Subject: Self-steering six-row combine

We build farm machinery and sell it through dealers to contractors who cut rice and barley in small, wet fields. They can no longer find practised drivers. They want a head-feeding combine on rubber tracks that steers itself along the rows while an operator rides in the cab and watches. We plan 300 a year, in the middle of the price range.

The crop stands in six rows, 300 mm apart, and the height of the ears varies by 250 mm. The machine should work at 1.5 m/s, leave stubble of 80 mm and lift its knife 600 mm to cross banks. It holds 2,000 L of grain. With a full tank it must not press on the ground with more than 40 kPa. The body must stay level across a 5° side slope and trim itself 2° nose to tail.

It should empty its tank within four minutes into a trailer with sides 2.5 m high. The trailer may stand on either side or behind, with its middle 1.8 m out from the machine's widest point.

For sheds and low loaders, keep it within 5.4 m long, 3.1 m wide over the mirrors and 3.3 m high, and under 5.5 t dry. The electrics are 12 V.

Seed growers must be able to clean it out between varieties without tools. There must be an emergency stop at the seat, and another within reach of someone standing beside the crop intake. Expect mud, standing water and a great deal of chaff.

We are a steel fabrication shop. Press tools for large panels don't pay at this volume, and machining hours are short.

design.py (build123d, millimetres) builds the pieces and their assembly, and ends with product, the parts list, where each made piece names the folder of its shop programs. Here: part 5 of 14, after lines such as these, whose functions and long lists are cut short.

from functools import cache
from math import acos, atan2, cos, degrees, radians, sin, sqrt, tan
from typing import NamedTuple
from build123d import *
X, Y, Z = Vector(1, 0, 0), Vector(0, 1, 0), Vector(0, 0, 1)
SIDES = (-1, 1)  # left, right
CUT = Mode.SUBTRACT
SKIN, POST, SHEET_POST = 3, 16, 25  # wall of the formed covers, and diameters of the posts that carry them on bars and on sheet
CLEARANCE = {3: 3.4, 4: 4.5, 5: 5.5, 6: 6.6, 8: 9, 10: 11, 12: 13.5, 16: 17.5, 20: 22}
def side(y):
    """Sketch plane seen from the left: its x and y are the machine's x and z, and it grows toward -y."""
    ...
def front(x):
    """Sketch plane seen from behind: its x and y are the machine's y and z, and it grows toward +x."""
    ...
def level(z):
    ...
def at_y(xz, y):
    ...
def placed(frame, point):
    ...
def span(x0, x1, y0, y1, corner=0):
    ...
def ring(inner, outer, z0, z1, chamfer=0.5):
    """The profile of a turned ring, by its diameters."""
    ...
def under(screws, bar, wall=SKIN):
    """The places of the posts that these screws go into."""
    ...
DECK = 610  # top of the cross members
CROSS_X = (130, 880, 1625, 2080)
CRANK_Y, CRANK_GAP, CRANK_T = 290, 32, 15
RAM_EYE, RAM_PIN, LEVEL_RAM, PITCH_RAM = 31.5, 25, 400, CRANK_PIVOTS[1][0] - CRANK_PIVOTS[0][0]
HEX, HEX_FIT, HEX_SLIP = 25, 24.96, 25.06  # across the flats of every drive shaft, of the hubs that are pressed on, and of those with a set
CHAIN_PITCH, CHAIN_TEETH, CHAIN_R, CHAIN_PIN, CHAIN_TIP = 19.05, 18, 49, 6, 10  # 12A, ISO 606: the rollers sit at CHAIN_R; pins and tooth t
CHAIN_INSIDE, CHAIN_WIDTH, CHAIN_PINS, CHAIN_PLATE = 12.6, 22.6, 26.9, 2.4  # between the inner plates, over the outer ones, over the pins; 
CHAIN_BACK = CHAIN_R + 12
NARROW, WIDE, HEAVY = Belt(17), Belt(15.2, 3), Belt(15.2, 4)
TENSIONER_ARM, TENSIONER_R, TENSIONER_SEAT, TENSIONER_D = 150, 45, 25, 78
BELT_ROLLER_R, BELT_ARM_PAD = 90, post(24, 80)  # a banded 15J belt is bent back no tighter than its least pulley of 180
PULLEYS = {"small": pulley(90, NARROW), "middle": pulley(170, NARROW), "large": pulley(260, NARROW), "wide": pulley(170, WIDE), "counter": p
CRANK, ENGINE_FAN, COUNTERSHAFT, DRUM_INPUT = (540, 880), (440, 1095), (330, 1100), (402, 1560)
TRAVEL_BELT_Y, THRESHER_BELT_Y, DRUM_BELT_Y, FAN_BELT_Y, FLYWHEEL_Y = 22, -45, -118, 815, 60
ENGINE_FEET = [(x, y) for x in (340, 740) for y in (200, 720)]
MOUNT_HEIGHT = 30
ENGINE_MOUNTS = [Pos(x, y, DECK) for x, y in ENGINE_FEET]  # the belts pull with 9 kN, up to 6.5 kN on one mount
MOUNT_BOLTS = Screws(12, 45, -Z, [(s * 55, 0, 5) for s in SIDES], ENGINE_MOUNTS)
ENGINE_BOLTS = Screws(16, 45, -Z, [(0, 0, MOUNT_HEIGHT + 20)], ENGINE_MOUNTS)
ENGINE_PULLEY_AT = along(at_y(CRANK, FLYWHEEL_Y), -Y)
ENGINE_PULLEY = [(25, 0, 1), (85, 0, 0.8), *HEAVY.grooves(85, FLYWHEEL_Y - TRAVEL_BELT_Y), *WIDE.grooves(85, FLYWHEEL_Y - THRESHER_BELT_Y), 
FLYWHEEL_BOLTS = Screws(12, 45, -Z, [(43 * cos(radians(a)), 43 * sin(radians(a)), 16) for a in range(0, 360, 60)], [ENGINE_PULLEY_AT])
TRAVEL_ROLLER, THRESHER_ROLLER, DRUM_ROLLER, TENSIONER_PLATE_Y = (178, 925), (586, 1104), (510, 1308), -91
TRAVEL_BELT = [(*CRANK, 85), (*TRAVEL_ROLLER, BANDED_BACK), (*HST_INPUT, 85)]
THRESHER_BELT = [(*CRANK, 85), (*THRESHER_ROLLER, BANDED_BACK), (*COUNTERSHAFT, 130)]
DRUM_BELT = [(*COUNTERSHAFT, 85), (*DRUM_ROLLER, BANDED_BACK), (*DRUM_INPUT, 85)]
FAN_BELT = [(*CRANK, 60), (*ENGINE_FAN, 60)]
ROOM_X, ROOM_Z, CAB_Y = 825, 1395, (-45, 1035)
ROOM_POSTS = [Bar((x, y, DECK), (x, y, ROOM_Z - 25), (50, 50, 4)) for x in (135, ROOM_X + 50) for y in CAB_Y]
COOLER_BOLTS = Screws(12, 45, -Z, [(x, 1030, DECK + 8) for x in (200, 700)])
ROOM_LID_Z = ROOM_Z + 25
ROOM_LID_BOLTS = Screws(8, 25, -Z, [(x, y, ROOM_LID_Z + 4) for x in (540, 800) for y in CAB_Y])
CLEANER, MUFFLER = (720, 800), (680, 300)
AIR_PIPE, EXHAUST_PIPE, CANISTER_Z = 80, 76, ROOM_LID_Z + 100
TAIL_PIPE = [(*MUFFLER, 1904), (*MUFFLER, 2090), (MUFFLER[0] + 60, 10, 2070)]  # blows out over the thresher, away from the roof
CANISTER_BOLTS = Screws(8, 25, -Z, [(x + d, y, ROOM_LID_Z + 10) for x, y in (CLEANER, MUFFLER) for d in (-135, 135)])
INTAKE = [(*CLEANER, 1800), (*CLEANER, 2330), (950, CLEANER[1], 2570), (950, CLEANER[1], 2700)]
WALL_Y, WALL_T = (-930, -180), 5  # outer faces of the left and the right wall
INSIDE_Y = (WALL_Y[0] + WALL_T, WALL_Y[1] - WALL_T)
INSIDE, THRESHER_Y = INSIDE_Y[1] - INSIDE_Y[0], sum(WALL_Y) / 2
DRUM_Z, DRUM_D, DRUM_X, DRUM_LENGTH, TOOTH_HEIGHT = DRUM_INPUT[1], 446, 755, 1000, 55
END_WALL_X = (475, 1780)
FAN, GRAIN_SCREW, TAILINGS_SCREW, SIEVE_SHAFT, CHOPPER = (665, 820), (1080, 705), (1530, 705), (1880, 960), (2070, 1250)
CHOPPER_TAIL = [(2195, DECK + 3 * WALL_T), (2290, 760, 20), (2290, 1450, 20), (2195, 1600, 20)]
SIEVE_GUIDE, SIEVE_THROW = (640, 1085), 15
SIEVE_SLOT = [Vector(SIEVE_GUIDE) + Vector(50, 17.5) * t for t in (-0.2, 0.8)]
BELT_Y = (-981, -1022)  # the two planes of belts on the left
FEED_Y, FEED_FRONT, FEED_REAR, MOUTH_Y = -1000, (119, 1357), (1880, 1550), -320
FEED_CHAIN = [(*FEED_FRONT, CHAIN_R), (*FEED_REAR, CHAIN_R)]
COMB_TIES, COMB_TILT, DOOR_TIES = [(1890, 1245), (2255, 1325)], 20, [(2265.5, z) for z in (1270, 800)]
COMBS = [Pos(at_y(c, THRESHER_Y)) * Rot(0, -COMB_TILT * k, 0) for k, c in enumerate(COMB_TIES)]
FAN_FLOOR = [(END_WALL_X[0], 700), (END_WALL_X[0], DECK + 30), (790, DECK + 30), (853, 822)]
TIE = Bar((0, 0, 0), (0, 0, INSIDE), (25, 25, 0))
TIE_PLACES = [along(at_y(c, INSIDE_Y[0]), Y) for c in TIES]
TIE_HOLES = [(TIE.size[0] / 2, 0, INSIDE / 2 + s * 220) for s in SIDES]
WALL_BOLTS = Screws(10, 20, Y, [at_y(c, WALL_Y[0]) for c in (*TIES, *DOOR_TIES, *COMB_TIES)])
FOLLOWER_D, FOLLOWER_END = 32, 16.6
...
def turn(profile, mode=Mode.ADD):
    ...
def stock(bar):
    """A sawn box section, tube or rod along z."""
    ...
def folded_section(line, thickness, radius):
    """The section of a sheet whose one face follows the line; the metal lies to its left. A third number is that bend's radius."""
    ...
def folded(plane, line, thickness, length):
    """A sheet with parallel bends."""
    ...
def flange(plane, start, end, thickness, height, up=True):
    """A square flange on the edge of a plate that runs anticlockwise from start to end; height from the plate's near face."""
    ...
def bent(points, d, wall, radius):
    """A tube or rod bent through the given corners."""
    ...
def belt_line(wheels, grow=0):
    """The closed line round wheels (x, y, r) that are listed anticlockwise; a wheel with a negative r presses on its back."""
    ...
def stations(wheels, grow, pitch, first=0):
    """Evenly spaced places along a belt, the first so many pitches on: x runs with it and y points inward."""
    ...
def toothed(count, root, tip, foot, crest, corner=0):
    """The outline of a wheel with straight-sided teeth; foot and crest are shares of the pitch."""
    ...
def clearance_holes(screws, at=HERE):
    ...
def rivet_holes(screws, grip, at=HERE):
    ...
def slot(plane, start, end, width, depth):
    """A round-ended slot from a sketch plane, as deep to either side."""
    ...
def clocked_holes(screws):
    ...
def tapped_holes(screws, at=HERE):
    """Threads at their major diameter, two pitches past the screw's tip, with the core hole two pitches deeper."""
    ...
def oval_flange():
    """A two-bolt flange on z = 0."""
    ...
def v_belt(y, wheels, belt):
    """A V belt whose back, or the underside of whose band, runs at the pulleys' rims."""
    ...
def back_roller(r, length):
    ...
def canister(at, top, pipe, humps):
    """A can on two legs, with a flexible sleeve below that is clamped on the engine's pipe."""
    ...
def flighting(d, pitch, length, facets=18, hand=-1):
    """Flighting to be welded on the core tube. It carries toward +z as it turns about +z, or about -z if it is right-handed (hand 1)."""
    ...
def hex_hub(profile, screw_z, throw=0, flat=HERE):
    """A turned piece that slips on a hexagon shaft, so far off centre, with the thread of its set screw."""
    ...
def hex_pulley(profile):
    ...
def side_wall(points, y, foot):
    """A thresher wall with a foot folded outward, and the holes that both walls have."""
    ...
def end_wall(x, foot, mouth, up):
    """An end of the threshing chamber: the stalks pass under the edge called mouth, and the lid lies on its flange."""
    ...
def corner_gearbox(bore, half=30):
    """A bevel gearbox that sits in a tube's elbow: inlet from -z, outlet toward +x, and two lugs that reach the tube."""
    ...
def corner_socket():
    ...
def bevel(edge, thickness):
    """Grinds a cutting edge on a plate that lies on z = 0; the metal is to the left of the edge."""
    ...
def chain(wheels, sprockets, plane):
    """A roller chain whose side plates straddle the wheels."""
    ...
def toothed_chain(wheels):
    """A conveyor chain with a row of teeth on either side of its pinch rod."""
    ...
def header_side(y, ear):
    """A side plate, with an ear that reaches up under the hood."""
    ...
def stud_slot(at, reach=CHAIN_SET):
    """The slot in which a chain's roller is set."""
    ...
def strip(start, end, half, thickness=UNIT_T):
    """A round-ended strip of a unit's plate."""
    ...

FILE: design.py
@cache
def make_tensioner_plate():
    with BuildPart() as piece:
        x, _, z = BELT_ARMS[0].position
        plate(side(TENSIONER_PLATE_Y), [(CROSS_X[0] - 14, DECK), (CROSS_X[0] + 54, DECK), (x + 52, z - 20, 30), (x + 22, z + 52, 30), (x - 40, z + 40, 20), (CROSS_X[0] - 14, 690, 20)], 20)
        tapped_holes(BELT_ARM_BOLTS)
    return piece.part


@cache
def make_idler_post():
    with BuildPart() as piece:
        stock(IDLER_POST)
        tapped_holes(IDLER_BOLTS, IDLER_POSTS[0])
    return piece.part


@cache
def make_belt_idler():
    with BuildPart() as piece:
        turn(ring(35.1, 2 * BELT_IDLER_R, 1, IDLER_HUB - 1, 1))
    return piece.part


@cache
def make_belt_idler_hub():
    with BuildPart() as piece:
        turn(ring(10.2, 35, 0, IDLER_HUB))
        rod((0, 0, IDLER_BOLT_SEAT), Z, IDLER_HUB, 26, CUT)
    return piece.part


@cache
def make_rubber_mount():
    with BuildPart() as piece:
        turn(ring(12, 60, 0, MOUNT_HEIGHT, 1))
    return piece.part


@cache
def make_engine_mount():
    """A tapped core, captive in rubber in a flanged steel cup."""
    with BuildPart() as piece:
        plate(Plane.XY, span(-68, 68, -28, 28, 10), 5)
        turn([(0, 0), (38, 0), (38, MOUNT_HEIGHT - 6, 5), (20, MOUNT_HEIGHT - 6), (20, MOUNT_HEIGHT), (0, MOUNT_HEIGHT)])
        clearance_holes(MOUNT_BOLTS, ENGINE_MOUNTS[0])
        tapped_holes(ENGINE_BOLTS, ENGINE_MOUNTS[0])
    return piece.part


@cache
def make_engine():
    with BuildPart() as piece:
        x, z = CRANK
        block(x - 140, x + 140, 130, 790, z - 130, z + 300, 20)
        block(x - 110, x + 110, 250, 680, z - 245, z - 100, 30)  # sump
        block(x - 115, x + 115, 150, 770, z + 270, z + 470, 25)  # head and rocker cover
        rod((x, FLYWHEEL_Y + 12, z), Y, 90, 420)  # flywheel housing
        rod((x + 160, 200, z + 330), Y, 520, 100)  # exhaust manifold
        rod((x + 200, 330, z + 420), Y, 200, 150)  # turbocharger
        bent([(x + 200, 500, z + 420), (CLEANER[0], CLEANER[1], z + 420), (*CLEANER, ROOM_LID_Z + 3)], AIR_PIPE, 0, 70)  # air pipe
        bent([(x + 200, 380, z + 420), (*MUFFLER, z + 430), (*MUFFLER, ROOM_LID_Z + 3)], EXHAUST_PIPE, 0, 50)  # exhaust pipe
        rod((x - 150, 190, z + 370), Y, 540, 90)  # intake manifold
        rod((x - 205, 590, z + 90), Y, 190, 140)  # alternator
        rod((x - 190, 150, z - 20), Y, 240, 110)  # starter
        rod(at_y(ENGINE_FAN, 720), Y, 75, 110)  # water pump
        for foot_x, y in ENGINE_FEET:
            inward = 1 if foot_x < x else -1
            plate(side(y + 35), [(foot_x - inward * 35, DECK + MOUNT_HEIGHT), (foot_x + inward * 90, DECK + MOUNT_HEIGHT), (foot_x + inward * 90, z - 90), (foot_x + inward * 25, DECK + MOUNT_HEIGHT + 20), (foot_x - inward * 35, DECK + MOUNT_HEIGHT + 20)], 70)
        rod(at_y(CRANK, 0), Y, 800, 70.1, CUT)
        rod(at_y(CRANK, 0), Y, 120, 361, CUT)
        rod(at_y(ENGINE_FAN, 740), Y, 60, 30.1, CUT)
        clearance_holes(ENGINE_BOLTS)
    return piece.part


@cache
def make_flywheel():
    with BuildPart() as piece:
        fan = FLYWHEEL_Y - FAN_BELT_Y
        turn([(0, fan - 14), (60, fan - 14), *NARROW.grooves(60, fan), (60, fan + 14), (35, fan + 14), (35, -59.9), (180, -59.9), (180, 0, 3), (25, 0), (25, 12, 1), (0, 12)])
        tapped_holes(FLYWHEEL_BOLTS, ENGINE_PULLEY_AT)
    return piece.part


@cache
def make_engine_fan():
    with BuildPart() as piece:
        turn([(0, -75), (15, -75), (15, -14), (60, -14), *NARROW.grooves(60), (60, 14), (70, 24), (70, 74), (0, 74)])
        add([Rot(0, 0, 360 * k / 7) * Pos(150, 0, 49) * Rot(25, 0, 0) * Solid.make_box(190, 100, 4, Plane((-95, -50, -2))) for k in range(7)])
    return piece.part


@cache
def make_fan_belt():
    with BuildPart() as piece:
        v_belt(FAN_BELT_Y, FAN_BELT, NARROW)
    return piece.part


@cache
def make_engine_pulley():
    with BuildPart() as piece:
        turn(ENGINE_PULLEY)
        clearance_holes(FLYWHEEL_BOLTS, ENGINE_PULLEY_AT)
    return piece.part


@cache
def make_wide_pulley():
    with BuildPart() as piece:
        hex_pulley(PULLEYS["wide"])
    return piece.part


@cache
def make_pump_pulley():
    with BuildPart() as piece:
        hex_pulley(PULLEYS["pump"])
    return piece.part


@cache
def make_tensioner():
    """A rubber spring in its case, with the arm on top. It is turned until the belt is tight, and locked by its one bolt."""
    with BuildPart() as piece:
        rod((0, 0, 0), Z, 72, TENSIONER_D)
        extrude(level(72) * Face(belt_line([(0, 0, TENSIONER_D / 2 - 3), (TENSIONER_ARM, 0, 16)])), amount=6, dir=Z)
        rod((0, 0, TENSIONER_SEAT), Z, 60, 38, CUT)  # room for a socket
        bores(Plane.XY, [(0, 0)], CLEARANCE[TENSIONER_BOLTS.size], 80)
        bores(level(75), [(TENSIONER_ARM, 0)], 12.1, 5)
    return piece.part


@cache
def make_tensioner_roller():
    with BuildPart() as piece:
        back_roller(TENSIONER_R, 36)
    return piece.part


@cache
def make_belt_roller():
    with BuildPart() as piece:
        back_roller(BELT_ROLLER_R, 70)
    return piece.part


@cache
def make_belt_arm_pad():
    with BuildPart() as piece:
        stock(BELT_ARM_PAD)
        bores(Plane.XY, [(0, 0)], BELT_ARM_BOLTS.size, BELT_ARM_PAD.length)
    return piece.part


@cache
def make_travel_belt():
    with BuildPart() as piece:
        v_belt(TRAVEL_BELT_Y, TRAVEL_BELT, HEAVY)
    return piece.part


@cache
def make_cooler_pack():
    with BuildPart() as piece:
        block(165, 810, 915, 998, DECK + 40, ROOM_Z - 28, 6)
        rod(at_y(ENGINE_FAN, 855), Y, 61, 534)  # the shroud covers two thirds of the blades
        rod(at_y(ENGINE_FAN, 855), Y, 59, 524, CUT)
        for x, y, _ in COOLER_BOLTS.seats:
            plate(front(x - 30), [(980, DECK), (y + 25, DECK), (y + 25, DECK + 8), (996, DECK + 8), (996, DECK + 60), (980, DECK + 60)], 60)
        x0, x1, z0, z1 = COOLER_WINDOW
        for rim, mode in ((22, Mode.ADD), (0, CUT)):  # its foam collar seals against the baffle
            plate(side(BAFFLE_Y), span(x0 - rim, x1 + rim, z0 - rim, z1 + rim), BAFFLE_Y - 998, mode)
        bores(level(z1), [tuple(seat)[:2] for seat in CAB_BOLTS.seats], 26, 25)
        clearance_holes(COOLER_BOLTS)
    return piece.part


@cache
def make_engine_room_lid():
    with BuildPart() as piece:
        plate(level(ROOM_LID_Z), span(510, 900, CAB_Y[0] - 25, CAB_Y[1] + 25, 15), 4)
        bores(level(ROOM_LID_Z), [CLEANER, MUFFLER], 120, 10)
        clearance_holes(ROOM_LID_BOLTS)
        rivet_holes(CANISTER_BOLTS, 6)
    return piece.part


@cache
def make_air_cleaner():
    with BuildPart() as piece:
        canister(CLEANER, INTAKE[0][2], AIR_PIPE, 1)
        rod(INTAKE[0], Z, 40, 116)
        rod(INTAKE[0], Z, 40, 101.94, CUT)
    return piece.part


@cache
def make_exhaust_filter():
    with BuildPart() as piece:
        canister(MUFFLER, TAIL_PIPE[0][2] + 5, EXHAUST_PIPE, 5)
        bent(TAIL_PIPE, EXHAUST_PIPE, 3, 120)
    return piece.part


@cache
def make_intake_stack():
    with BuildPart() as piece:
        bent(INTAKE, 102, 3, 200)
    return piece.part


@cache
def make_stack_stay():
    """Carries the stack and the precleaner on the tank's front wall, so the air cleaner's neck only seals."""
    with BuildPart() as piece:
        x, y = TANK_X[0] - TANK_END_T, CLEANER[1]
        folded(side(y + 70), [(x, STACK_STAY_Z - 60), (x, STACK_STAY_Z), (CLEANER[0] - 5, STACK_STAY_Z)], STACK_STAY_T, 140)
        bores(level(STACK_STAY_Z), [CLEANER], 102.2, 10)
        clearance_holes(STACK_BOLTS)
    return piece.part


@cache
def make_precleaner():
    with BuildPart() as piece:
        turn([(50.97, -40), (60, -40), (60, -10), (150, 0, 5), (160, 45), (150, 50), (168, 55), (165, 100, 12), (0, 112), (0, 0), (50.97, 0)])
    return piece.part

@cache
def make_right_wall():
    with BuildPart() as piece:
        notch = [(CHOPPER_TAIL[1][0], EAR_NOTCH[1], 5), EAR_NOTCH, (EAR_NOTCH[0], 1600, 20)]
        side_wall([(470, DECK + 3 * WALL_T), *CHOPPER_TAIL[:2], *notch, (1790, 1600), (1790, 1745, 10), (475, 1745, 10), (475, DRUM_Z - 8), (338, DRUM_Z - 8, 8), (338, 1470), (255, 1470, 20), (255, 1030, 30), (470, 960)], WALL_Y[1], 1)
        bores(side(WALL_Y[1]), [DRUM_INPUT], 76.4, 10)  # a saddle, into which the belt pulls the drum gearbox's neck
        bores(side(WALL_Y[1]), [GRAIN_SCREW, TAILINGS_SCREW], RISER_TUBE[0] - 2 * RISER_TUBE[1], 10)
        slot(side(WALL_Y[1]), (892, 1272.7), (920, 1320.7), RETURN_TUBE[0] + 0.1, 10)  # for the tailings' spout
        clearance_holes(SIEVE_ROLLERS)
        clearance_holes(FOOT_BOLTS)
        clearance_holes(THRESHER_BEARING_BOLTS)
        clearance_holes(LID_BOLTS)
    return piece.part


@cache
def make_front_wall():
    """The ears come in through its lower left corner; its foot is folded back as the fan's floor."""
    with BuildPart() as piece:
        folded(side(INSIDE_Y[1]), FAN_FLOOR, WALL_T, INSIDE)
        end_wall(*FAN_FLOOR[0], [(LID_Y + 7, 1550, 10), (-805, 1550, 10), (-805, 1470, 8)], False)
        bores(front(END_WALL_X[0]), [(THRESHER_Y, DRUM_Z)], 50, 10)
        clearance_holes(DRUM_BOX_BOLTS)
        clearance_holes(LID_TOP_BOLTS)
    return piece.part


@cache
def make_rear_wall():
    """The straw leaves as wide as it came in."""
    with BuildPart() as piece:
        end_wall(END_WALL_X[1], 1200, [(LID_Y + 7, 1690, 10), (-805, 1690, 10), (-805, 1614, 8), (-720, 1614, 10), (-640, 1470, 20)], True)
        bores(front(END_WALL_X[1]), [(THRESHER_Y, DRUM_Z)], 40, 10)
        clearance_holes(THRESHER_BEARING_BOLTS)
        clearance_holes(LID_TOP_BOLTS)
    return piece.part


@cache
def make_tie_bar():
    """Its cross threads take a comb or the chopper's hood."""
    with BuildPart() as piece:
        stock(TIE)
        tapped_holes(WALL_BOLTS, TIE_PLACES[0])
        bores(front(0), [hole[1:] for hole in TIE_HOLES], 8, TIE.size[0])
    return piece.part


@cache
def make_leaf_seat():
    with BuildPart() as piece:
        stock(LEAF_SEATS[0])
        tapped_holes(LEAF_SEAT_BOLTS, LEAF_SEATS[0].place)
    return piece.part


@cache
def make_cam_follower():
    with BuildPart() as piece:
        turn([(0, 0), (10.5, 0), (10.5, 0.6), (FOLLOWER_D / 2, 0.6, 0.5), (FOLLOWER_D / 2, FOLLOWER_END, 0.5), (0, FOLLOWER_END)])
        rod((0, 0, 0), -Z, SIEVE_ROLLERS.length, SIEVE_ROLLERS.size)
    return piece.part


@cache
def make_shedder():
    with BuildPart() as piece:
        folded(front(-SHEDDER_LENGTH / 2), SHEDDER, 2, SHEDDER_LENGTH)
    return piece.part


@cache
def make_chopper_hood():
    """It comes off with four knobs, and the chaffer then slides out behind."""
    with BuildPart() as piece:
        x = DOOR_TIES[0][0] + TIE.size[0] / 2 + HAND_DOOR_T
        folded(side(INSIDE_Y[1] - 2), [(x, DOOR_TIES[1][1] - 20), (x, 1448), (2228, 1530)], HAND_DOOR_T, INSIDE - 4)
        clearance_holes(TAIL_KNOBS)
    return piece.part


@cache
def make_screw_trough():
    with BuildPart() as piece:
        foot = -SCREW_TROUGH_R * sqrt(2)
        folded(side(0), [(-224, foot + 224), (0, foot, SCREW_TROUGH_R - 3), (224, foot + 224)], 3, INSIDE)
        opening = HAND_DOOR_LENGTH - 30
        for y in TROUGH_DOORS_Y:
            plate(side(y - INSIDE_Y[1] + opening / 2), [(0, 10), (-100, -90), (100, -90)], opening, CUT)
        clearance_holes(TROUGH_KNOBS, Pos(at_y(GRAIN_SCREW, INSIDE_Y[1])))
    return piece.part


@cache
def make_trough_door():
    """It cradles the bottom of a trough or of a riser's foot, with a knob through each leg."""
    with BuildPart() as piece:
        outside = SCREW_TROUGH_R + HAND_DOOR_T
        reach, foot = (outside + DOOR_LEG) / sqrt(2), -outside * sqrt(2)
        folded(side(HAND_DOOR_LENGTH / 2), [(-reach, foot + reach), (0, foot, SCREW_TROUGH_R), (reach, foot + reach)], HAND_DOOR_T, HAND_DOOR_LENGTH)
        for s in SIDES:
            bores(Plane(Rot(0, -s * 45, 0)).offset(-SCREW_TROUGH_R), [(s * KNOB_AT, 0)], CLEARANCE[8], 5)
    return piece.part


@cache
def make_concave():
    """A grid of six facets that the grain falls through."""
    with BuildPart() as piece:
        corner, half, (left, right) = (CONCAVE_R + CONCAVE_T) / cos(radians(CONCAVE_FACET / 2)), INSIDE / 2, CONCAVE_WINGS
        corners = [(corner * sin(a), -corner * cos(a)) for a in (radians(CONCAVE_FACET * (k - 0.5)) for k in (*CONCAVE_FACETS, CONCAVE_FACETS.stop))]
        folded(front(-CONCAVE_LENGTH / 2), [(CONCAVE_T - half, left - 45), (CONCAVE_T - half, left), *corners, (half, right), (half, right + 45)], CONCAVE_T, CONCAVE_LENGTH)
        add([Rot(CONCAVE_FACET * n, 0, 0) * Solid.make_box(16, 96, 20, Plane((31 * k - 8, -48, -CONCAVE_R - 10))) for n in CONCAVE_FACETS for k in range(-6, 7)], mode=CUT)
        clearance_holes(CONCAVE_BOLTS, CONCAVES[0])
    return piece.part


@cache
def make_riser_foot():
    with BuildPart() as piece:
        stock(RISER_FOOT)
        rod((0, 0, HAND_HOLE_AT), Y, RISER_TUBE[0], HAND_HOLE, CUT)
        clearance_holes(RISER_SCREWS_A, [Pos(at_y(c, 0)) * RISER_FOOT.place for c in (GRAIN_SCREW, TAILINGS_SCREW)][0])
        clearance_holes(RISER_SCREWS_B, [Pos(at_y(c, 0)) * RISER_FOOT.place for c in (GRAIN_SCREW, TAILINGS_SCREW)][0])
    return piece.part


@cache
def make_door_lug():
    with BuildPart() as piece:
        r = RISER_TUBE[0] / 2
        plate(side(8), [(KNOB_AT - 15, -r), (DOOR_LEG - 5, -r, 3), (DOOR_LEG - 5, -40, 3), (KNOB_AT - 15, -20)], 16)
        bores(side(0), [(0, 0)], 2 * r, 10)
        tapped_holes(FOOT_KNOBS, FOOT_KNOBS.frames[0])
    return piece.part


@cache
def make_grain_riser():
    with BuildPart() as piece:
        stock(RISERS[0])
    return piece.part


@cache
def make_tailings_riser():
    with BuildPart() as piece:
        stock(RISERS[1])
    return piece.part


@cache
def make_return_floor():
    with BuildPart() as piece:
        plate(level(RISER_TOPS[1]), span(TAILINGS_SCREW[0] - 125, TAILINGS_SCREW[0] + 125, WALL_Y[1], 110), 4)
        bores(level(RISER_TOPS[1]), [tuple(RETURN_WAY[0])[:2]], RETURN_TUBE[0] - 6, 10)
        bores(level(RISER_TOPS[1]), [(TAILINGS_SCREW[0], RISER_Y)], RISER_TUBE[0] - 2 * RISER_TUBE[1], 10)
        clearance_holes(RETURN_SCREWS)
    return piece.part


@cache
def make_return_chute():
    with BuildPart() as piece:
        stock(RETURN_CHUTE)
    return piece.part


@cache
def make_return_spout():
    with BuildPart() as piece:
        stock(RETURN_SPOUT)
    return piece.part


@cache
def make_cradle_post():
    with BuildPart() as piece:
        stock(CRADLE_POST)
    return piece.part


@cache
def make_cradle():
    with BuildPart() as piece:
        bent(CRADLE, 30, 3, 50)
    return piece.part


@cache
def make_tube_plug():
    with BuildPart() as piece:
        turn([(0, -15), (12.04, -15, 1), (12.04, 0), (15, 0), (15, 5, 2), (0, 5)])
    return piece.part


@cache
def make_riser_gearbox():
    with BuildPart() as piece:
        corner_gearbox(RISER_TUBE[0] - 2 * RISER_TUBE[1])
        tapped_holes(RISER_SCREWS_A, RISER_CORNERS[0])
        tapped_holes(RISER_SCREWS_B, RISER_CORNERS[0])
    return piece.part


@cache
def make_riser_gearbox_socket():
    with BuildPart() as piece:
        corner_socket()
    return piece.part


@cache
def make_cross_core():
    with BuildPart() as piece:
        stock(CROSS_CORE)
    return piece.part


@cache
def make_cross_flighting():
    with BuildPart() as piece:
        flighting(135, CROSS_FLIGHT / 2, CROSS_FLIGHT + 3, hand=1)
    return piece.part


@cache
def make_long_stub():
    with BuildPart() as piece:
        hexagon(HEX, 0, LONG_STUB.length)
    return piece.part


@cache
def make_return_hood():
    """Turns the tailings into their chute."""
    with BuildPart() as piece:
        x, z = TAILINGS_SCREW[0], RISER_TOPS[1] + 4
        folded(side(105), [(x - 124, z), (x - 98, z), (x - 98, z + 100), (x + 98, z + 100), (x + 98, z), (x + 124, z)], 2, 105 - WALL_Y[1] - 8)
        flange(level(z + 100), (x + 94, 105), (x - 94, 105), 2, 98, up=False)
        flange(level(z + 100), (x - 94, WALL_Y[1] + 8), (x + 94, WALL_Y[1] + 8), 2, 98, up=False)
        bores(Plane(RETURN_BEARING), [(0, 0)], 40, 10)
        clearance_holes(RETURN_BEARING_BOLTS)
        clearance_holes(RETURN_SCREWS)
    return piece.part


@cache
def make_cross_shaft():
    with BuildPart() as piece:
        hexagon(HEX, 0, CROSS_SHAFT.length)
    return piece.part


@cache
def make_fan_spider():
    with BuildPart() as piece:
        for a in (0, 90):
            plate(Plane.XY.rotated((0, 0, a)), span(-140, 140, -24, 24), 4)
        hexagon(HEX + 0.3, -1, 5, CUT)
    return piece.part


@cache
def make_fan_blade():
    with BuildPart() as piece:
        folded(Plane.XY, [(55, 24), (142, 24), (156, 38)], 2, INSIDE - 30)
    return piece.part


@cache
def make_fan_scroll():
    with BuildPart() as piece:
        folded(side(INSIDE_Y[1]), FAN_SCROLL[::-1], SCROLL_T, INSIDE)
    return piece.part


@cache
def make_sieve_side():
    with BuildPart() as piece:
        plate(side(0), [(*SIEVE_TOP[0], 15), (514, 1030, 15), (860, 1010), (900, 880, 15), (1965, 880, 40), (*SIEVE_TOP[1], 15)], 3)
        bores(side(0), [SIEVE_PIN], 104.4, 10)
        slot(side(0), *SIEVE_SLOT, FOLLOWER_D + 0.3, 10)
    return piece.part


@cache
def make_sieve_strap():
    with BuildPart() as piece:
        turn(SIEVE_STRAP)
    return piece.part


@cache
def make_sieve_bearing_outer_ring():
    with BuildPart() as piece:
        turn([*ring(76.5, 90, 0, 10, 0.3), (38.25, 7.55), (42.05, 7.55), (42.05, 2.45), (38.25, 2.45)])
    return piece.part


@cache
def make_sieve_bearing_inner_ring():
    with BuildPart() as piece:
        turn(ring(69.99, 76.4, 0, 10, 0.3))
        turn(ring(76, 84, 2.5, 7.5))  # the row of balls
    return piece.part


@cache
def make_grain_pan():
    """Two step down to the chaffer, and a third leads the tailings to their screw; the lips keep them from flapping."""
    with BuildPart() as piece:
        width = SIEVE_INSIDE[1] - SIEVE_INSIDE[0]
        folded(side(width / 2), [(0, PAN_LIP), (0, 0), (PAN_LENGTH, 0), (PAN_LENGTH, -PAN_LIP)], CHAFFER_T, width)
    return piece.part


@cache
def make_chaffer():
    with BuildPart() as piece:
        (x0, x1), y0, y1 = CHAFFER_X, SIEVE_INSIDE[0] + 5, SIEVE_INSIDE[1] - 5
        plate(level(CHAFFER_Z), span(x0, x1, y0, y1, 4), CHAFFER_T)
        for start, end in (((x0 + 45, y0), (x1 - 35, y0)), ((x1 - 35, y1), (x0 + 45, y1))):
            flange(level(CHAFFER_Z), start, end, CHAFFER_T, 35)
        add([Solid.make_box(18, 190, 4, Plane((STRAW_SLOTS_X + CHAFFER_PITCH * k, THRESHER_Y - 315 + 220 * row, CHAFFER_Z - 1))) for k in range(4) for row in range(3)], mode=CUT)
        end = LOUVRES[-1].position.X
        plate(level(CHAFFER_Z), span(x0 + 35, end, THRESHER_Y - LOUVRE_HALF - 0.5, THRESHER_Y + LOUVRE_HALF + 0.5), CHAFFER_T, CUT)
        plate(level(CHAFFER_Z), span(end - 5, STRAW_SLOTS_X - 20, THRESHER_Y - 4, THRESHER_Y + 4, 2), CHAFFER_T, CUT)  # for the link's tail
        bores(side(THRESHER_Y), [tuple(at.position)[::2] for at in LOUVRES], PIN[0] + 0.2, INSIDE / 2)
        clearance_holes(CHAFFER_SCREWS)
    return piece.part


@cache
def make_louvre():
    """Its lip stiffens it, and the link's pin bridges its notch."""
    with BuildPart() as piece:
        folded(side(LOUVRE_HALF), [(-LOUVRE_ARM - 5, PIN[0] / 2), (8, PIN[0] / 2), (18, PIN[0] / 2 - 10)], LOUVRE_T, 2 * LOUVRE_HALF)
        plate(Plane.XY, span(-LOUVRE_ARM - 10, 36 - LOUVRE_ARM, -LINK_T, LINK_T, 1), 10, CUT)
    return piece.part


@cache
def make_louvre_link():
    with BuildPart() as piece:
        plane, (x, _, z) = side(LINK_T / 2), Vector(LOUVRE_CLAMP.seats[0]) - LOUVRE_EYES[0]
        plate(plane, [(-LINK_HALF, -LINK_HALF, 6), (x - 40, -LINK_HALF, 10), (x - 18, z - 22, 8), (x + 22, z - 22, 10), (x + 22, z + 22, 10), (x - 18, z + 22, 8), (x - 26, LINK_HALF, 6), (-LINK_HALF, LINK_HALF, 6)], LINK_T)
        bores(plane, [(LOUVRE_PITCH * k, 0) for k in range(LOUVRE_COUNT)], PIN[0] + 0.2, 5)
        arms = [Vector(LOUVRE_ARM, 0).rotate(Axis.Z, LOUVRE_SET + LOUVRE_SWING * k) for k in (-1, 0, 1)]
        with BuildSketch(plane):
            SlotArc(Edge.make_three_point_arc(*(Vector(x, z) + arm - arms[1] for arm in arms)), LOUVRE_CLAMP.size + 0.4)
        extrude(amount=LINK_T, mode=CUT)
    return piece.part


@cache
def make_grain_screen():
    with BuildPart() as piece:
        (x0, x1), z = GRAIN_SCREEN_X, GRAIN_SCREEN_Z
        folded(side(SIEVE_INSIDE[1]), [(x0, z - PAN_LIP), (x0, z), (x1, z), (x1, z - PAN_LIP)], CHAFFER_T, SIEVE_INSIDE[1] - SIEVE_INSIDE[0])
        add([Solid.make_box(10, 200, 4, Plane((935 + 22 * k, THRESHER_Y - 330 + 230 * row, GRAIN_SCREEN_Z - 1))) for k in range(17) for row in range(3)], mode=CUT)
    return piece.part


@cache
def make_eccentric():
    """Its flange keeps the sieve in the middle."""
    with BuildPart() as piece:
        hex_hub(ECCENTRIC_DISC, 28, SIEVE_THROW, ECCENTRIC_FLAT)
    return piece.part


@cache
def make_chopper_spacer():
    with BuildPart() as piece:
        stock(CHOPPER_SPACER)
    return piece.part


@cache
def make_chopper_disc():
    with BuildPart() as piece:
        plate(Plane.XY, CHOPPER_EDGE, CHOPPER_T)
        bevel(CHOPPER_EDGE + CHOPPER_EDGE[:1], CHOPPER_T)
        hexagon(HEX + 0.3, -1, 5, CUT)
    return piece.part


@cache
def make_chopper_comb():
    with BuildPart() as piece:
        folded(side(INSIDE / 2 - 12), COMB, 3, INSIDE - 24)
        up = at_y(COMB[1], 0) - at_y(COMB[2], 0)
        for at in CHOPPER_STACK[1:]:
            plate(Plane(at_y(COMB[2], at.position.Y - THRESHER_Y), up, up.cross(Y)).offset(-5), span(-10, 90, -CHOPPER_T - 3, 3), 10, CUT)
        clearance_holes(SHEAR_BOLTS, COMBS[0])
    return piece.part


@cache
def make_countershaft():
    with BuildPart() as piece:
        hexagon(HEX, 0, COUNTER_BAR.length)
    return piece.part


@cache
def make_bearing_plate():
    with BuildPart() as piece:
        (x, z), x0, top = COUNTERSHAFT, ROOM_POSTS[0].start[0] - 25, ROOM_Z + 15
        plate(side(OUTER_PLATE_Y + OUTER_PLATE_T), [(x0, z - 45, 20), (x + 75, z - 45, 30), (x + 75, z + 45, 30), (x + 25, top, 20), (x - 25, top, 20), (x0, 1320, 20)], OUTER_PLATE_T)
        bores(side(OUTER_PLATE_Y), [COUNTERSHAFT], 40, 10)
        clearance_holes(OUTER_BEARING_BOLTS)
        clearance_holes(OUTER_PLATE_BOLTS)
    return piece.part


@cache
def make_drum_shell():
    with BuildPart() as piece:
        stock(DRUM_SHELL)
        rivet_holes(TOOTH_BAR_BOLTS, TOOTH_BAR_T, DRUM_SHELL.place)
    return piece.part


@cache
def make_drum_cone():
    """Leads the ears down under the drum."""
    with BuildPart() as piece:
        revolve(Plane.XZ * folded_section(DRUM_CONE, CONE_T, CONE_BEND), Axis.Z)
    return piece.part


@cache
def make_drum_end():
    with BuildPart() as piece:
        rod((0, 0, 0), Z, 8, DRUM_D - 8.4)
        bores(Plane.XY, [(0, 0)], 60.3, 10)
    return piece.part


@cache
def make_tooth_bar():
    """It is hardened with its teeth welded on, and changed with them."""
    with BuildPart() as piece:
        plate(front(0), span(-14, 14, -50, TOOTH_PITCH * (BAR_TEETH - 1) + 50, 3), TOOTH_BAR_T)
        clearance_holes(TOOTH_BAR_BOLTS, TOOTH_ROWS[0])
    return piece.part


@cache
def make_drum_tooth():
    """A wire loop, 45 HRC."""
    with BuildPart() as piece:
        bent(DRUM_TOOTH, 7, 0, 14)
    return piece.part


@cache
def make_drum_gearbox():
    with BuildPart() as piece:
        x, z = DRUM_INPUT
        block(x - 66, END_WALL_X[0], THRESHER_Y - 72, THRESHER_Y + 72, z - 72, z + 72, 8)
        rod((x, THRESHER_Y + 70, z), Y, 310, 76)
        rod((x, THRESHER_Y, z), X, 80, 46.1, CUT)
        rod((x, THRESHER_Y, z), Y, 400, 44.1, CUT)
        tapped_holes(DRUM_BOX_BOLTS)
    return piece.part


@cache
def make_drum_gearbox_input():
    with BuildPart() as piece:
        turn([(0, -16.9), (6, -16.9), (22, -0.9), (22, 380), (0, 380)])
        hexagon(HEX, 380, DRUM_BELT_Y + WIDE.edge + 13 - THRESHER_Y - 23)
    return piece.part


@cache
def make_drum_gearbox_output():
    with BuildPart() as piece:
        turn([(0, -16.9), (6, -16.9), (23, 0.1), (23, 50), (0, 50)])
        hexagon(HEX_FIT, 6, 60, CUT)
    return piece.part


@cache
def make_drum_shaft():
    with BuildPart() as piece:
        hexagon(HEX, 0, DRUM_BAR.length)
    return piece.part


@cache
def make_drum_hub():
    with BuildPart() as piece:
        hex_hub(DRUM_HUB, 14)
    return piece.part


@cache
def make_left_wall():
    with BuildPart() as piece:
        side_wall([(470, DECK + 3 * WALL_T), *CHOPPER_TAIL, SILL_LINE[1], (*SILL_LINE[0], 20), (150, 1270, 20), (200, 1240), (200, 900, 30), (470, 860)], WALL_Y[0] + WALL_T, -1)
        bores(side(WALL_Y[0]), [GRAIN_SCREW, TAILINGS_SCREW, FEED_REAR], 40, 10)
        clearance_holes(SLIDE_BOLTS)
        clearance_holes(WALL_BOLTS)
        clearance_holes(SIEVE_ROLLERS)
        clearance_holes(FOOT_BOLTS)
        clearance_holes(THRESHER_BEARING_BOLTS)
        clearance_holes(TENSIONER_BOLTS)
    return piece.part


@cache
def make_feed_post():
    with BuildPart() as piece:
        turn(FEED_SLEEVE)
    return piece.part


@cache
def make_feed_slide():
    with BuildPart() as piece:
        h, low = SLIDE_HALF, -SLIDE_DROP
        plate(Plane.XY, [(-h, low - h, 25), (SLIDE_LENGTH, low - h, 4), (SLIDE_LENGTH, low + h, 4), (h, low + h, 10), (h, h, 20), (-h, h, 20)], SLIDE_T)
        for x in SLIDE_SLOTS:
            slot(Plane.XY, (x - CHAIN_SET, low), (x + CHAIN_SET, low), CLEARANCE[10], 2 * SLIDE_T)
        bores(Plane.XY, [(0, 0)], SOCKET_ROOM, 2 * SLIDE_T)  # a socket reaches the roller's bolt
    return piece.part


@cache
def make_rail_keel():
    with BuildPart() as piece:
        bent(RAIL_KEEL, KEEL_D, 0, 30)
    return piece.part


@cache
def make_ear_table():
    """The ears slide over it into the thresher's mouth."""
    with BuildPart() as piece:
        folded(side(MOUTH_Y), [(230, 1190), (425, 1210), (END_WALL_X[0], 1255), (END_WALL_X[0], 1288)], 2, MOUTH_Y - INSIDE_Y[0])
    return piece.part


@cache
def make_roller_stud():
    with BuildPart() as piece:
        turn(ROLLER_STUD)
        bores(Plane.XY, [(0, 0)], STUD_BOLTS.size, 40)
    return piece.part


@cache
def make_flange_bearing():
    with BuildPart() as piece:
        oval_flange()
        rod((0, 0, 0), Z, 30, 70)
        rod((0, 0, 0), Z, 30, 44.1, CUT)
    return piece.part


@cache
def make_flange_bearing_ring():
    with BuildPart() as piece:
        rod((0, 0, 2), Z, 29.5, 44)
        hexagon(HEX_FIT, 0, 40, CUT)
    return piece.part


@cache
def make_work_motor():
    with BuildPart() as piece:
        oval_flange()
        rod((0, 0, 0), Z, 75, 70)
        block(-40, 40, -40, 40, 62, 128, 8)
        rod((0, 0, 0), Z, 56, 44.1, CUT)
    return piece.part


@cache
def make_work_motor_shaft():
    with BuildPart() as piece:
        rod((0, 0, 1), Z, 54.9, 44)
        hexagon(HEX_FIT, 0, 48, CUT)
    return piece.part


@cache
def make_chain_sprocket():
    with BuildPart() as piece:
        plate(Plane.XY, toothed(CHAIN_TEETH, CHAIN_R, CHAIN_R + CHAIN_TIP + 1, 0.6, 0.15), 8)
        rod((0, 0, 0), Z, 8, 2 * (CHAIN_R + CHAIN_TIP), Mode.INTERSECT)
        rod((0, 0, 0), Z, 16, 44)
        hexagon(HEX_FIT, -1, 17, CUT)
    return piece.part


@cache
def make_chain_roller():
    with BuildPart() as piece:
        turn(CHAIN_ROLLER)
    return piece.part


@cache
def make_feed_chain():
    with BuildPart() as piece:
        chain(FEED_CHAIN, [FEED_REAR], side(FEED_Y))
        tooth = Solid.extrude(outline([(-13, 2), (0, -9), (13, 2)]), Z * CHAIN_PLATE)
        add([side(FEED_Y) * (at * Pos(0, 0, z) * tooth) for at in stations(FEED_CHAIN, CHAIN_BACK - CHAIN_R, 66) for z in (-CHAIN_WIDTH / 2, CHAIN_WIDTH / 2 - CHAIN_PLATE)])
    return piece.part


@cache
def make_straw_plate():
    with BuildPart() as piece:
        plate(level(-STRAW_T), span(-50, 50, -70, STRAW_RUN + 35, 20), STRAW_T)
        bores(Plane.XY, [(0, 0)], 40, 10)
        stud_slot(Pos(0, STRAW_RUN, 0))
        tapped_holes(STRAW_MOTOR_BOLTS, STRAW)
    return piece.part


@cache
def make_straw_stay():
    with BuildPart() as piece:
        stock(STRAW_STAY)
    return piece.part


@cache
def make_straw_chain():
    with BuildPart() as piece:
        toothed_chain(STRAW_CHAIN)
    return piece.part


@cache
def make_short_stub():
    with BuildPart() as piece:
        hexagon(HEX, 0, SHORT_STUB.length)
    return piece.part


@cache
def make_straw_rod():
    with BuildPart() as piece:
        bent(STRAW_ROD, PINCH_D, 0, PINCH_BEND)
    return piece.part


@cache
def make_small_pulley():
    with BuildPart() as piece:
        hex_pulley(PULLEYS["small"])
    return piece.part


@cache
def make_middle_pulley():
    with BuildPart() as piece:
        hex_pulley(PULLEYS["middle"])
    return piece.part


@cache
def make_sieve_pulley():
    with BuildPart() as piece:
        hex_pulley(PULLEYS["large"])
    return piece.part


@cache
def make_clutch_pulley():
    with BuildPart() as piece:
        turn(PULLEYS["counter"])
        rod((0, 0, 0), Z, COIL_Z[1] + 2, 48)
        hexagon(HEX_FIT, -70, 70, CUT)
    return piece.part


@cache
def make_clutch_coil():
    with BuildPart() as piece:
        turn(ring(48.1, 190, *COIL_Z, 2))
        extrude(level(COIL_Z[1] - 6) * Face(belt_line([(0, 0, 60), (*tuple(placed(CLUTCH.inverse(), CLUTCH_POST.end))[:2], 14)])), amount=6, dir=Z)
        rod((0, 0, 0), Z, 70, 48.1, CUT)
        foot = placed(CLUTCH.inverse(), CLUTCH_POST.end)
        rod(foot, Z, COIL_Z[1] - foot.Z, 22)
        rod(foot + Z * 6, Z, COIL_Z[1], 14, CUT)
        clearance_holes(CLUTCH_BOLT, CLUTCH)
    return piece.part

@cache
def make_leaf_spring():
    with BuildPart() as piece:
        plate(Plane.XY, span(-25, 25, FEED_Y - LEAF_Y - 15, 32, 8), LEAF_T)
        clearance_holes(LEAF_SEAT_BOLTS, LEAVES[0])
        clearance_holes(LEAF_RAIL_BOLTS, LEAVES[0])
    return piece.part


@cache
def make_pressure_rail():
    with BuildPart() as piece:
        stock(PRESSURE_RAIL)
        rivet_holes(LEAF_RAIL_BOLTS, LEAF_T, PRESSURE_RAIL.place)
    return piece.part


@cache
def make_cleaner_belt():
    with BuildPart() as piece:
        v_belt(BELT_Y[1], CLEANER_BELT, NARROW)
    return piece.part


@cache
def make_chopper_belt():
    with BuildPart() as piece:
        v_belt(BELT_Y[0], CHOPPER_BELT, NARROW)
    return piece.part


@cache
def make_drum_belt():
    with BuildPart() as piece:
        v_belt(DRUM_BELT_Y, DRUM_BELT, WIDE)
    return piece.part


@cache
def make_thresher_belt():
    with BuildPart() as piece:
        v_belt(THRESHER_BELT_Y, THRESHER_BELT, WIDE)
    return piece.part


@cache
def make_lid():
    """One sheet covers the drum and the straw chain; its front is folded down."""
    with BuildPart() as piece:
        x = LID_X + 4
        folded(front(x), [(LID_Y + 2, 1548), (LID_Y + 2, LID_Z - 2), (WALL_Y[1] - 110, LID_Z - 2), (LID_LAP[0], LID_Z - 112 + WALL_Y[1] - LID_LAP[0]), LID_LAP], 2, LID_TAIL - x)
        for x0, x1 in ((LID_X, END_WALL_X[0] + WALL_T + 1), (END_WALL_X[1] - 1, LID_TAIL)):  # the lap lies between the end walls
            plate(front(x0), [(LID_LAP[0] - 20, LID_LAP[1]), (WALL_Y[1], LID_LAP[1]), (WALL_Y[1], LID_Z - 90), (LID_LAP[0] - 20, LID_Z - 118)], x1 - x0, CUT)
        plate(side(LID_Y + 10), [(700, 1540), (LID_TAIL, 1540), (LID_TAIL, 1800), (1792, 1800), (1792, 1780), (1600, 1780), (1600, 1650)], 20, CUT)
        flange(level(LID_Z - 2), (x, -298), (x, LID_Y + 10), 2, 30, up=False)
        plate(front(LID_X), [(LID_Y, LID_Z - 8, 4), (LID_Y, 1600), (-780, 1480, 20), (-540, 1480, 20), (-420, 1650, 20), (-260, 1650, 10), (-260, LID_Z - 36), (-290, LID_Z - 8)], 2)
        clocked_holes(EAR_STUD)
        for screws in (LID_LEAF_BOLTS, LID_TOP_BOLTS, FEED_STOP, BEACONS):
            clearance_holes(screws)
    return piece.part


@cache
def make_lid_baffle():
    with BuildPart() as piece:
        folded(front(-BAFFLE_LENGTH / 2), [(0, 110), (0, 0), (BAFFLE_WIDTH / sqrt(2), -BAFFLE_WIDTH / sqrt(2))], 2, BAFFLE_LENGTH)
        clearance_holes(LIP_SCREWS, LID_BAFFLE)
    return piece.part


@cache
def make_rubber_lip():
    with BuildPart() as piece:
        half, root, tip = BAFFLE_LENGTH / 2, BAFFLE_WIDTH - 36, BAFFLE_KNEE * sqrt(2)
        plate(Plane.XY, [(-half, root), (half, root), (half, tip, 10), (100 - half, tip, 60), (-half, BAFFLE_WIDTH + 10)], LIP_T)
        clearance_holes(LIP_SCREWS, BAFFLE_SLOPE)
    return piece.part


@cache
def make_lid_hinge():
    with BuildPart() as piece:
        rod((-60, 0, 0), X, 59.9, 36)
        rod((-60, 0, 0), X, 120, 14)
        block(-60, 60, -20, -15, -80, -26)
        block(-60, -0.1, -17, -5, -40, 0)
        clearance_holes(LID_BOLTS, LID_HINGES[0])
    return piece.part


@cache
def make_lid_hinge_leaf():
    with BuildPart() as piece:
        rod((0, 0, 0), X, 60, 36)
        plate(Plane(LID_SLOPE), span(-60, 60, -75, -22), 5)
        plate(Plane(LID_SLOPE), span(0, 60, -30, -4), 16)
        rod((0, 0, 0), X, 60, 14.1, CUT)
        clearance_holes(LID_LEAF_BOLTS, LID_HINGES[0])
    return piece.part


@cache
def make_lid_handle():
    with BuildPart() as piece:
        bent(LID_HANDLE, 10, 0, 25)
    return piece.part


@cache
def make_header_post():
    with BuildPart() as piece:
        x, z = HEADER_PIVOT
        plate(side(0), [(x - 30, DECK), (460, DECK), (460, DECK + 30), (x + 35, z + 52, 45), (x - 52, z + 52, 45)], PIVOT_POST_T)
        plate(side(0), [(170, DECK + 70, 15), (350, DECK + 70, 15), (160, 1030, 15)], PIVOT_POST_T, CUT)
        bores(side(0), [HEADER_PIVOT], 50.3, 30)
    return piece.part


@cache
def make_ram_ear():
    with BuildPart() as piece:
        plate(side(0), [(-44, -EAR_FOOT), (44, -EAR_FOOT), (32, 34, 28), (-32, 34, 28)], CRANK_T)
        bores(side(0), [(0, 0)], RAM_PIN, 30)
    return piece.part


@cache
def make_toe_beam():
    with BuildPart() as piece:
        stock(TOE_BEAM)
        tapped_holes(HEADER_TILT, HEADER * TOE_BEAM.place)
    return piece.part


@cache
def make_spine():
    with BuildPart() as piece:
        stock(SPINE)
    return piece.part


@cache
def make_pivot_tube():
    with BuildPart() as piece:
        stock(PIVOT_TUBE)
    return piece.part


@cache
def make_left_header_side():
    with BuildPart() as piece:
        top = HOOD_HEIGHT - SKIN - SCREEN_POST.length
        header_side(HEADER_Y - HEADER_HALF, [(20, -230), (650, -110), (650, -20), (540, -20), (480, top), (290, top), (230, -20), (20, -20)])
        clearance_holes(RAIL_FOOT_BOLT, HEADER)
        bores(side(HEADER_Y - HEADER_HALF), [INDICATOR_LEAD], 30, 10)
    return piece.part


@cache
def make_right_header_side():
    with BuildPart() as piece:
        top = BAR_HEIGHT - SKIN - SCREEN_POST.length
        header_side(HEADER_Y + CHEEK_Y, [(10, -90), (70, -100), (108, -30), (108, top), (25, top)])
        tapped_holes(HEADER_MOTOR_BOLTS, HEADER)
        bores(side(HEADER_Y + HEADER_HALF), [LOW_SHAFT, TOP_SHAFT], 40, 10)
        stud_slot(HEADER.inverse() * JOCKEY_STUD, JOCKEY_TRAVEL)
    return piece.part


@cache
def make_divider_arm():
    with BuildPart() as piece:
        bent(DIVIDER_ARM, ARM_D, 5, 62)
        rivet_holes(LEDGER_BOLTS, LEDGER_T, DIVIDERS[0])
    return piece.part


@cache
def make_divider_shoe():
    with BuildPart() as piece:
        plate(level(LEDGER_Z - LEDGER_T), [(-1700, -14, 8), (-1500, -22, 8), (-1500, 22, 8), (-1700, 14, 8)], LEDGER_T)
        clearance_holes(DIVIDER_BOLTS, DIVIDERS[0])
    return piece.part


@cache
def make_ledger():
    """The fixed fingers that the knife shears against."""
    with BuildPart() as piece:
        half = 3 * ROW + 14
        plate(level(-LEDGER_T), [(92, -half), (92, half), (45, half), *((x, y + aside) for y in LEDGER_YS for x, aside in ((45, 23), (-12, 4), (-12, -4), (45, -23))), (45, -half)], LEDGER_T)
        for x, y, _ in LEDGER_BOLTS.seats:
            plate(level(-LEDGER_T), [(90, y - 14), (x + 16, y - 14, 8), (x + 16, y + 14, 8), (90, y + 14)], LEDGER_T)
        clearance_holes(KNIFE_BOLTS, KNIFE)
        clearance_holes(LEDGER_BOLTS, KNIFE)
    return piece.part


@cache
def make_top_beam():
    with BuildPart() as piece:
        stock(TOP_BEAM)
    return piece.part


@cache
def make_case_back():
    """Its head is narrower, so that the header chain passes."""
    with BuildPart() as piece:
        edge = [(66, 70, 20), (66, -270, 10), (85, -310, 10), (85, -CASE_RUN - 75, 40)]
        plate(level(-UNIT_T), [*((-x, y, r) for x, y, r in edge), *edge[::-1]], UNIT_T)
        bores(Plane.XY, [(0, 0)], 40, 10)
        stud_slot(Pos(0, -CASE_RUN, 0))
        clearance_holes(UNIT_BOLTS, CASES[0])
    return piece.part


@cache
def make_tine_guide():
    with BuildPart() as piece:
        y0, y1 = TINE_GUIDE_ENDS
        plate(front(-1.5), [(y0, 0), (y1, 0), (y1, TINE_SEAT + 5, 4), (y0 + 10, TINE_SEAT + 5, 4), (y0, TINE_SEAT - 2)], 3)
    return piece.part


@cache
def make_case_post():
    """M6 in one end and M8 in the other."""
    with BuildPart() as piece:
        stock(CASE_POST)
        tapped_holes(CASE_SCREWS, under(CASE_SCREWS, CASE_POST, CASE_T)[0])
        tapped_holes(LID_COVER_SCREWS, LID_COVER_SCREWS.nuts(SKIN)[0])
    return piece.part


@cache
def make_conveyor_deck():
    """Carries the cross chain, or the depth chain."""
    with BuildPart() as piece:
        strip((0, -20), (0, CONVEYOR_RUN), 50)
        bores(Plane.XY, [(0, 0)], 40, 10)
        stud_slot(Pos(0, CONVEYOR_RUN, 0))
        clearance_holes(CONVEYOR_BOLTS, CONVEYOR_DECK)
    return piece.part


@cache
def make_deck_bracket():
    """Holds the driven star's gearbox from the right side plate; its horn strips that star's pockets."""
    with BuildPart() as piece:
        reach = STARS[-1].position.Y - HEADER_Y - HEADER_HALF
        plate(level(-UNIT_T), [(reach, -110), (70, -48, 10), (70, 0, 20), (175, 145, 8), (40, 145, 20), (reach + 50, 75), (reach, 75)], UNIT_T)
        bores(Plane.XY, [(0, 0)], 47, 10)
        clearance_holes(UNIT_BOLTS, STARS[-1])
    return piece.part


@cache
def make_chain_guide():
    with BuildPart() as piece:
        stock(CHAIN_GUIDE)
        tapped_holes(CHAFFER_SCREWS, LEDGES[2])
    return piece.part


@cache
def make_depth_pin():
    with BuildPart() as piece:
        stock(DEPTH_PIN)
        tapped_holes(DEPTH_BOLT, DEPTH * DEPTH_PIN.place)
    return piece.part


@cache
def make_depth_neck():
    with BuildPart() as piece:
        stock(DEPTH_NECK)
    return piece.part


@cache
def make_depth_lever():
    with BuildPart() as piece:
        extrude(level(LEVER_Z) * Face(belt_line([(0, 0, 42), (DEPTH_LEVER, 0, 26)])), amount=BASE_T, dir=Z)
        bores(level(LEVER_Z), [(0, 0)], 50.3, 20)
    return piece.part


@cache
def make_depth_base():
    with BuildPart() as piece:
        plate(level(BASE_Z - BASE_T), [(-52, -52, 50), (52, -52, 50), (52, 80), (DEPTH_LEVER + 45, ACTUATOR_LENGTH + 5, 15), (DEPTH_LEVER - 5, ACTUATOR_LENGTH + 45, 15), (-52, 120, 15)], BASE_T)
        bores(level(BASE_Z), [(0, 0)], 80.4, 20)
    return piece.part


@cache
def make_depth_post():
    with BuildPart() as piece:
        stock(DEPTH_POST)
    return piece.part


@cache
def make_pinch_hoop():
    with BuildPart() as piece:
        bent(PINCH_HOOP, ARM_D, 5, 62)
    return piece.part


@cache
def make_butt_guide():
    with BuildPart() as piece:
        bent(BUTT_GUIDE, *BUTT_TUBE, 62)
    return piece.part


@cache
def make_corner_rod():
    with BuildPart() as piece:
        bent(CORNER_ROD, CORNER_D, 0, 32)
    return piece.part


@cache
def make_stripper():
    with BuildPart() as piece:
        bent(STRIPPER, KEEL_D, 0, 30)
    return piece.part


@cache
def make_depth_rod():
    with BuildPart() as piece:
        bent(DEPTH_ROD, PINCH_D, 0, PINCH_BEND)
    return piece.part


@cache
def make_cross_rod():
    with BuildPart() as piece:
        bent(CROSS_ROD, PINCH_D, 0, PINCH_BEND)
    return piece.part
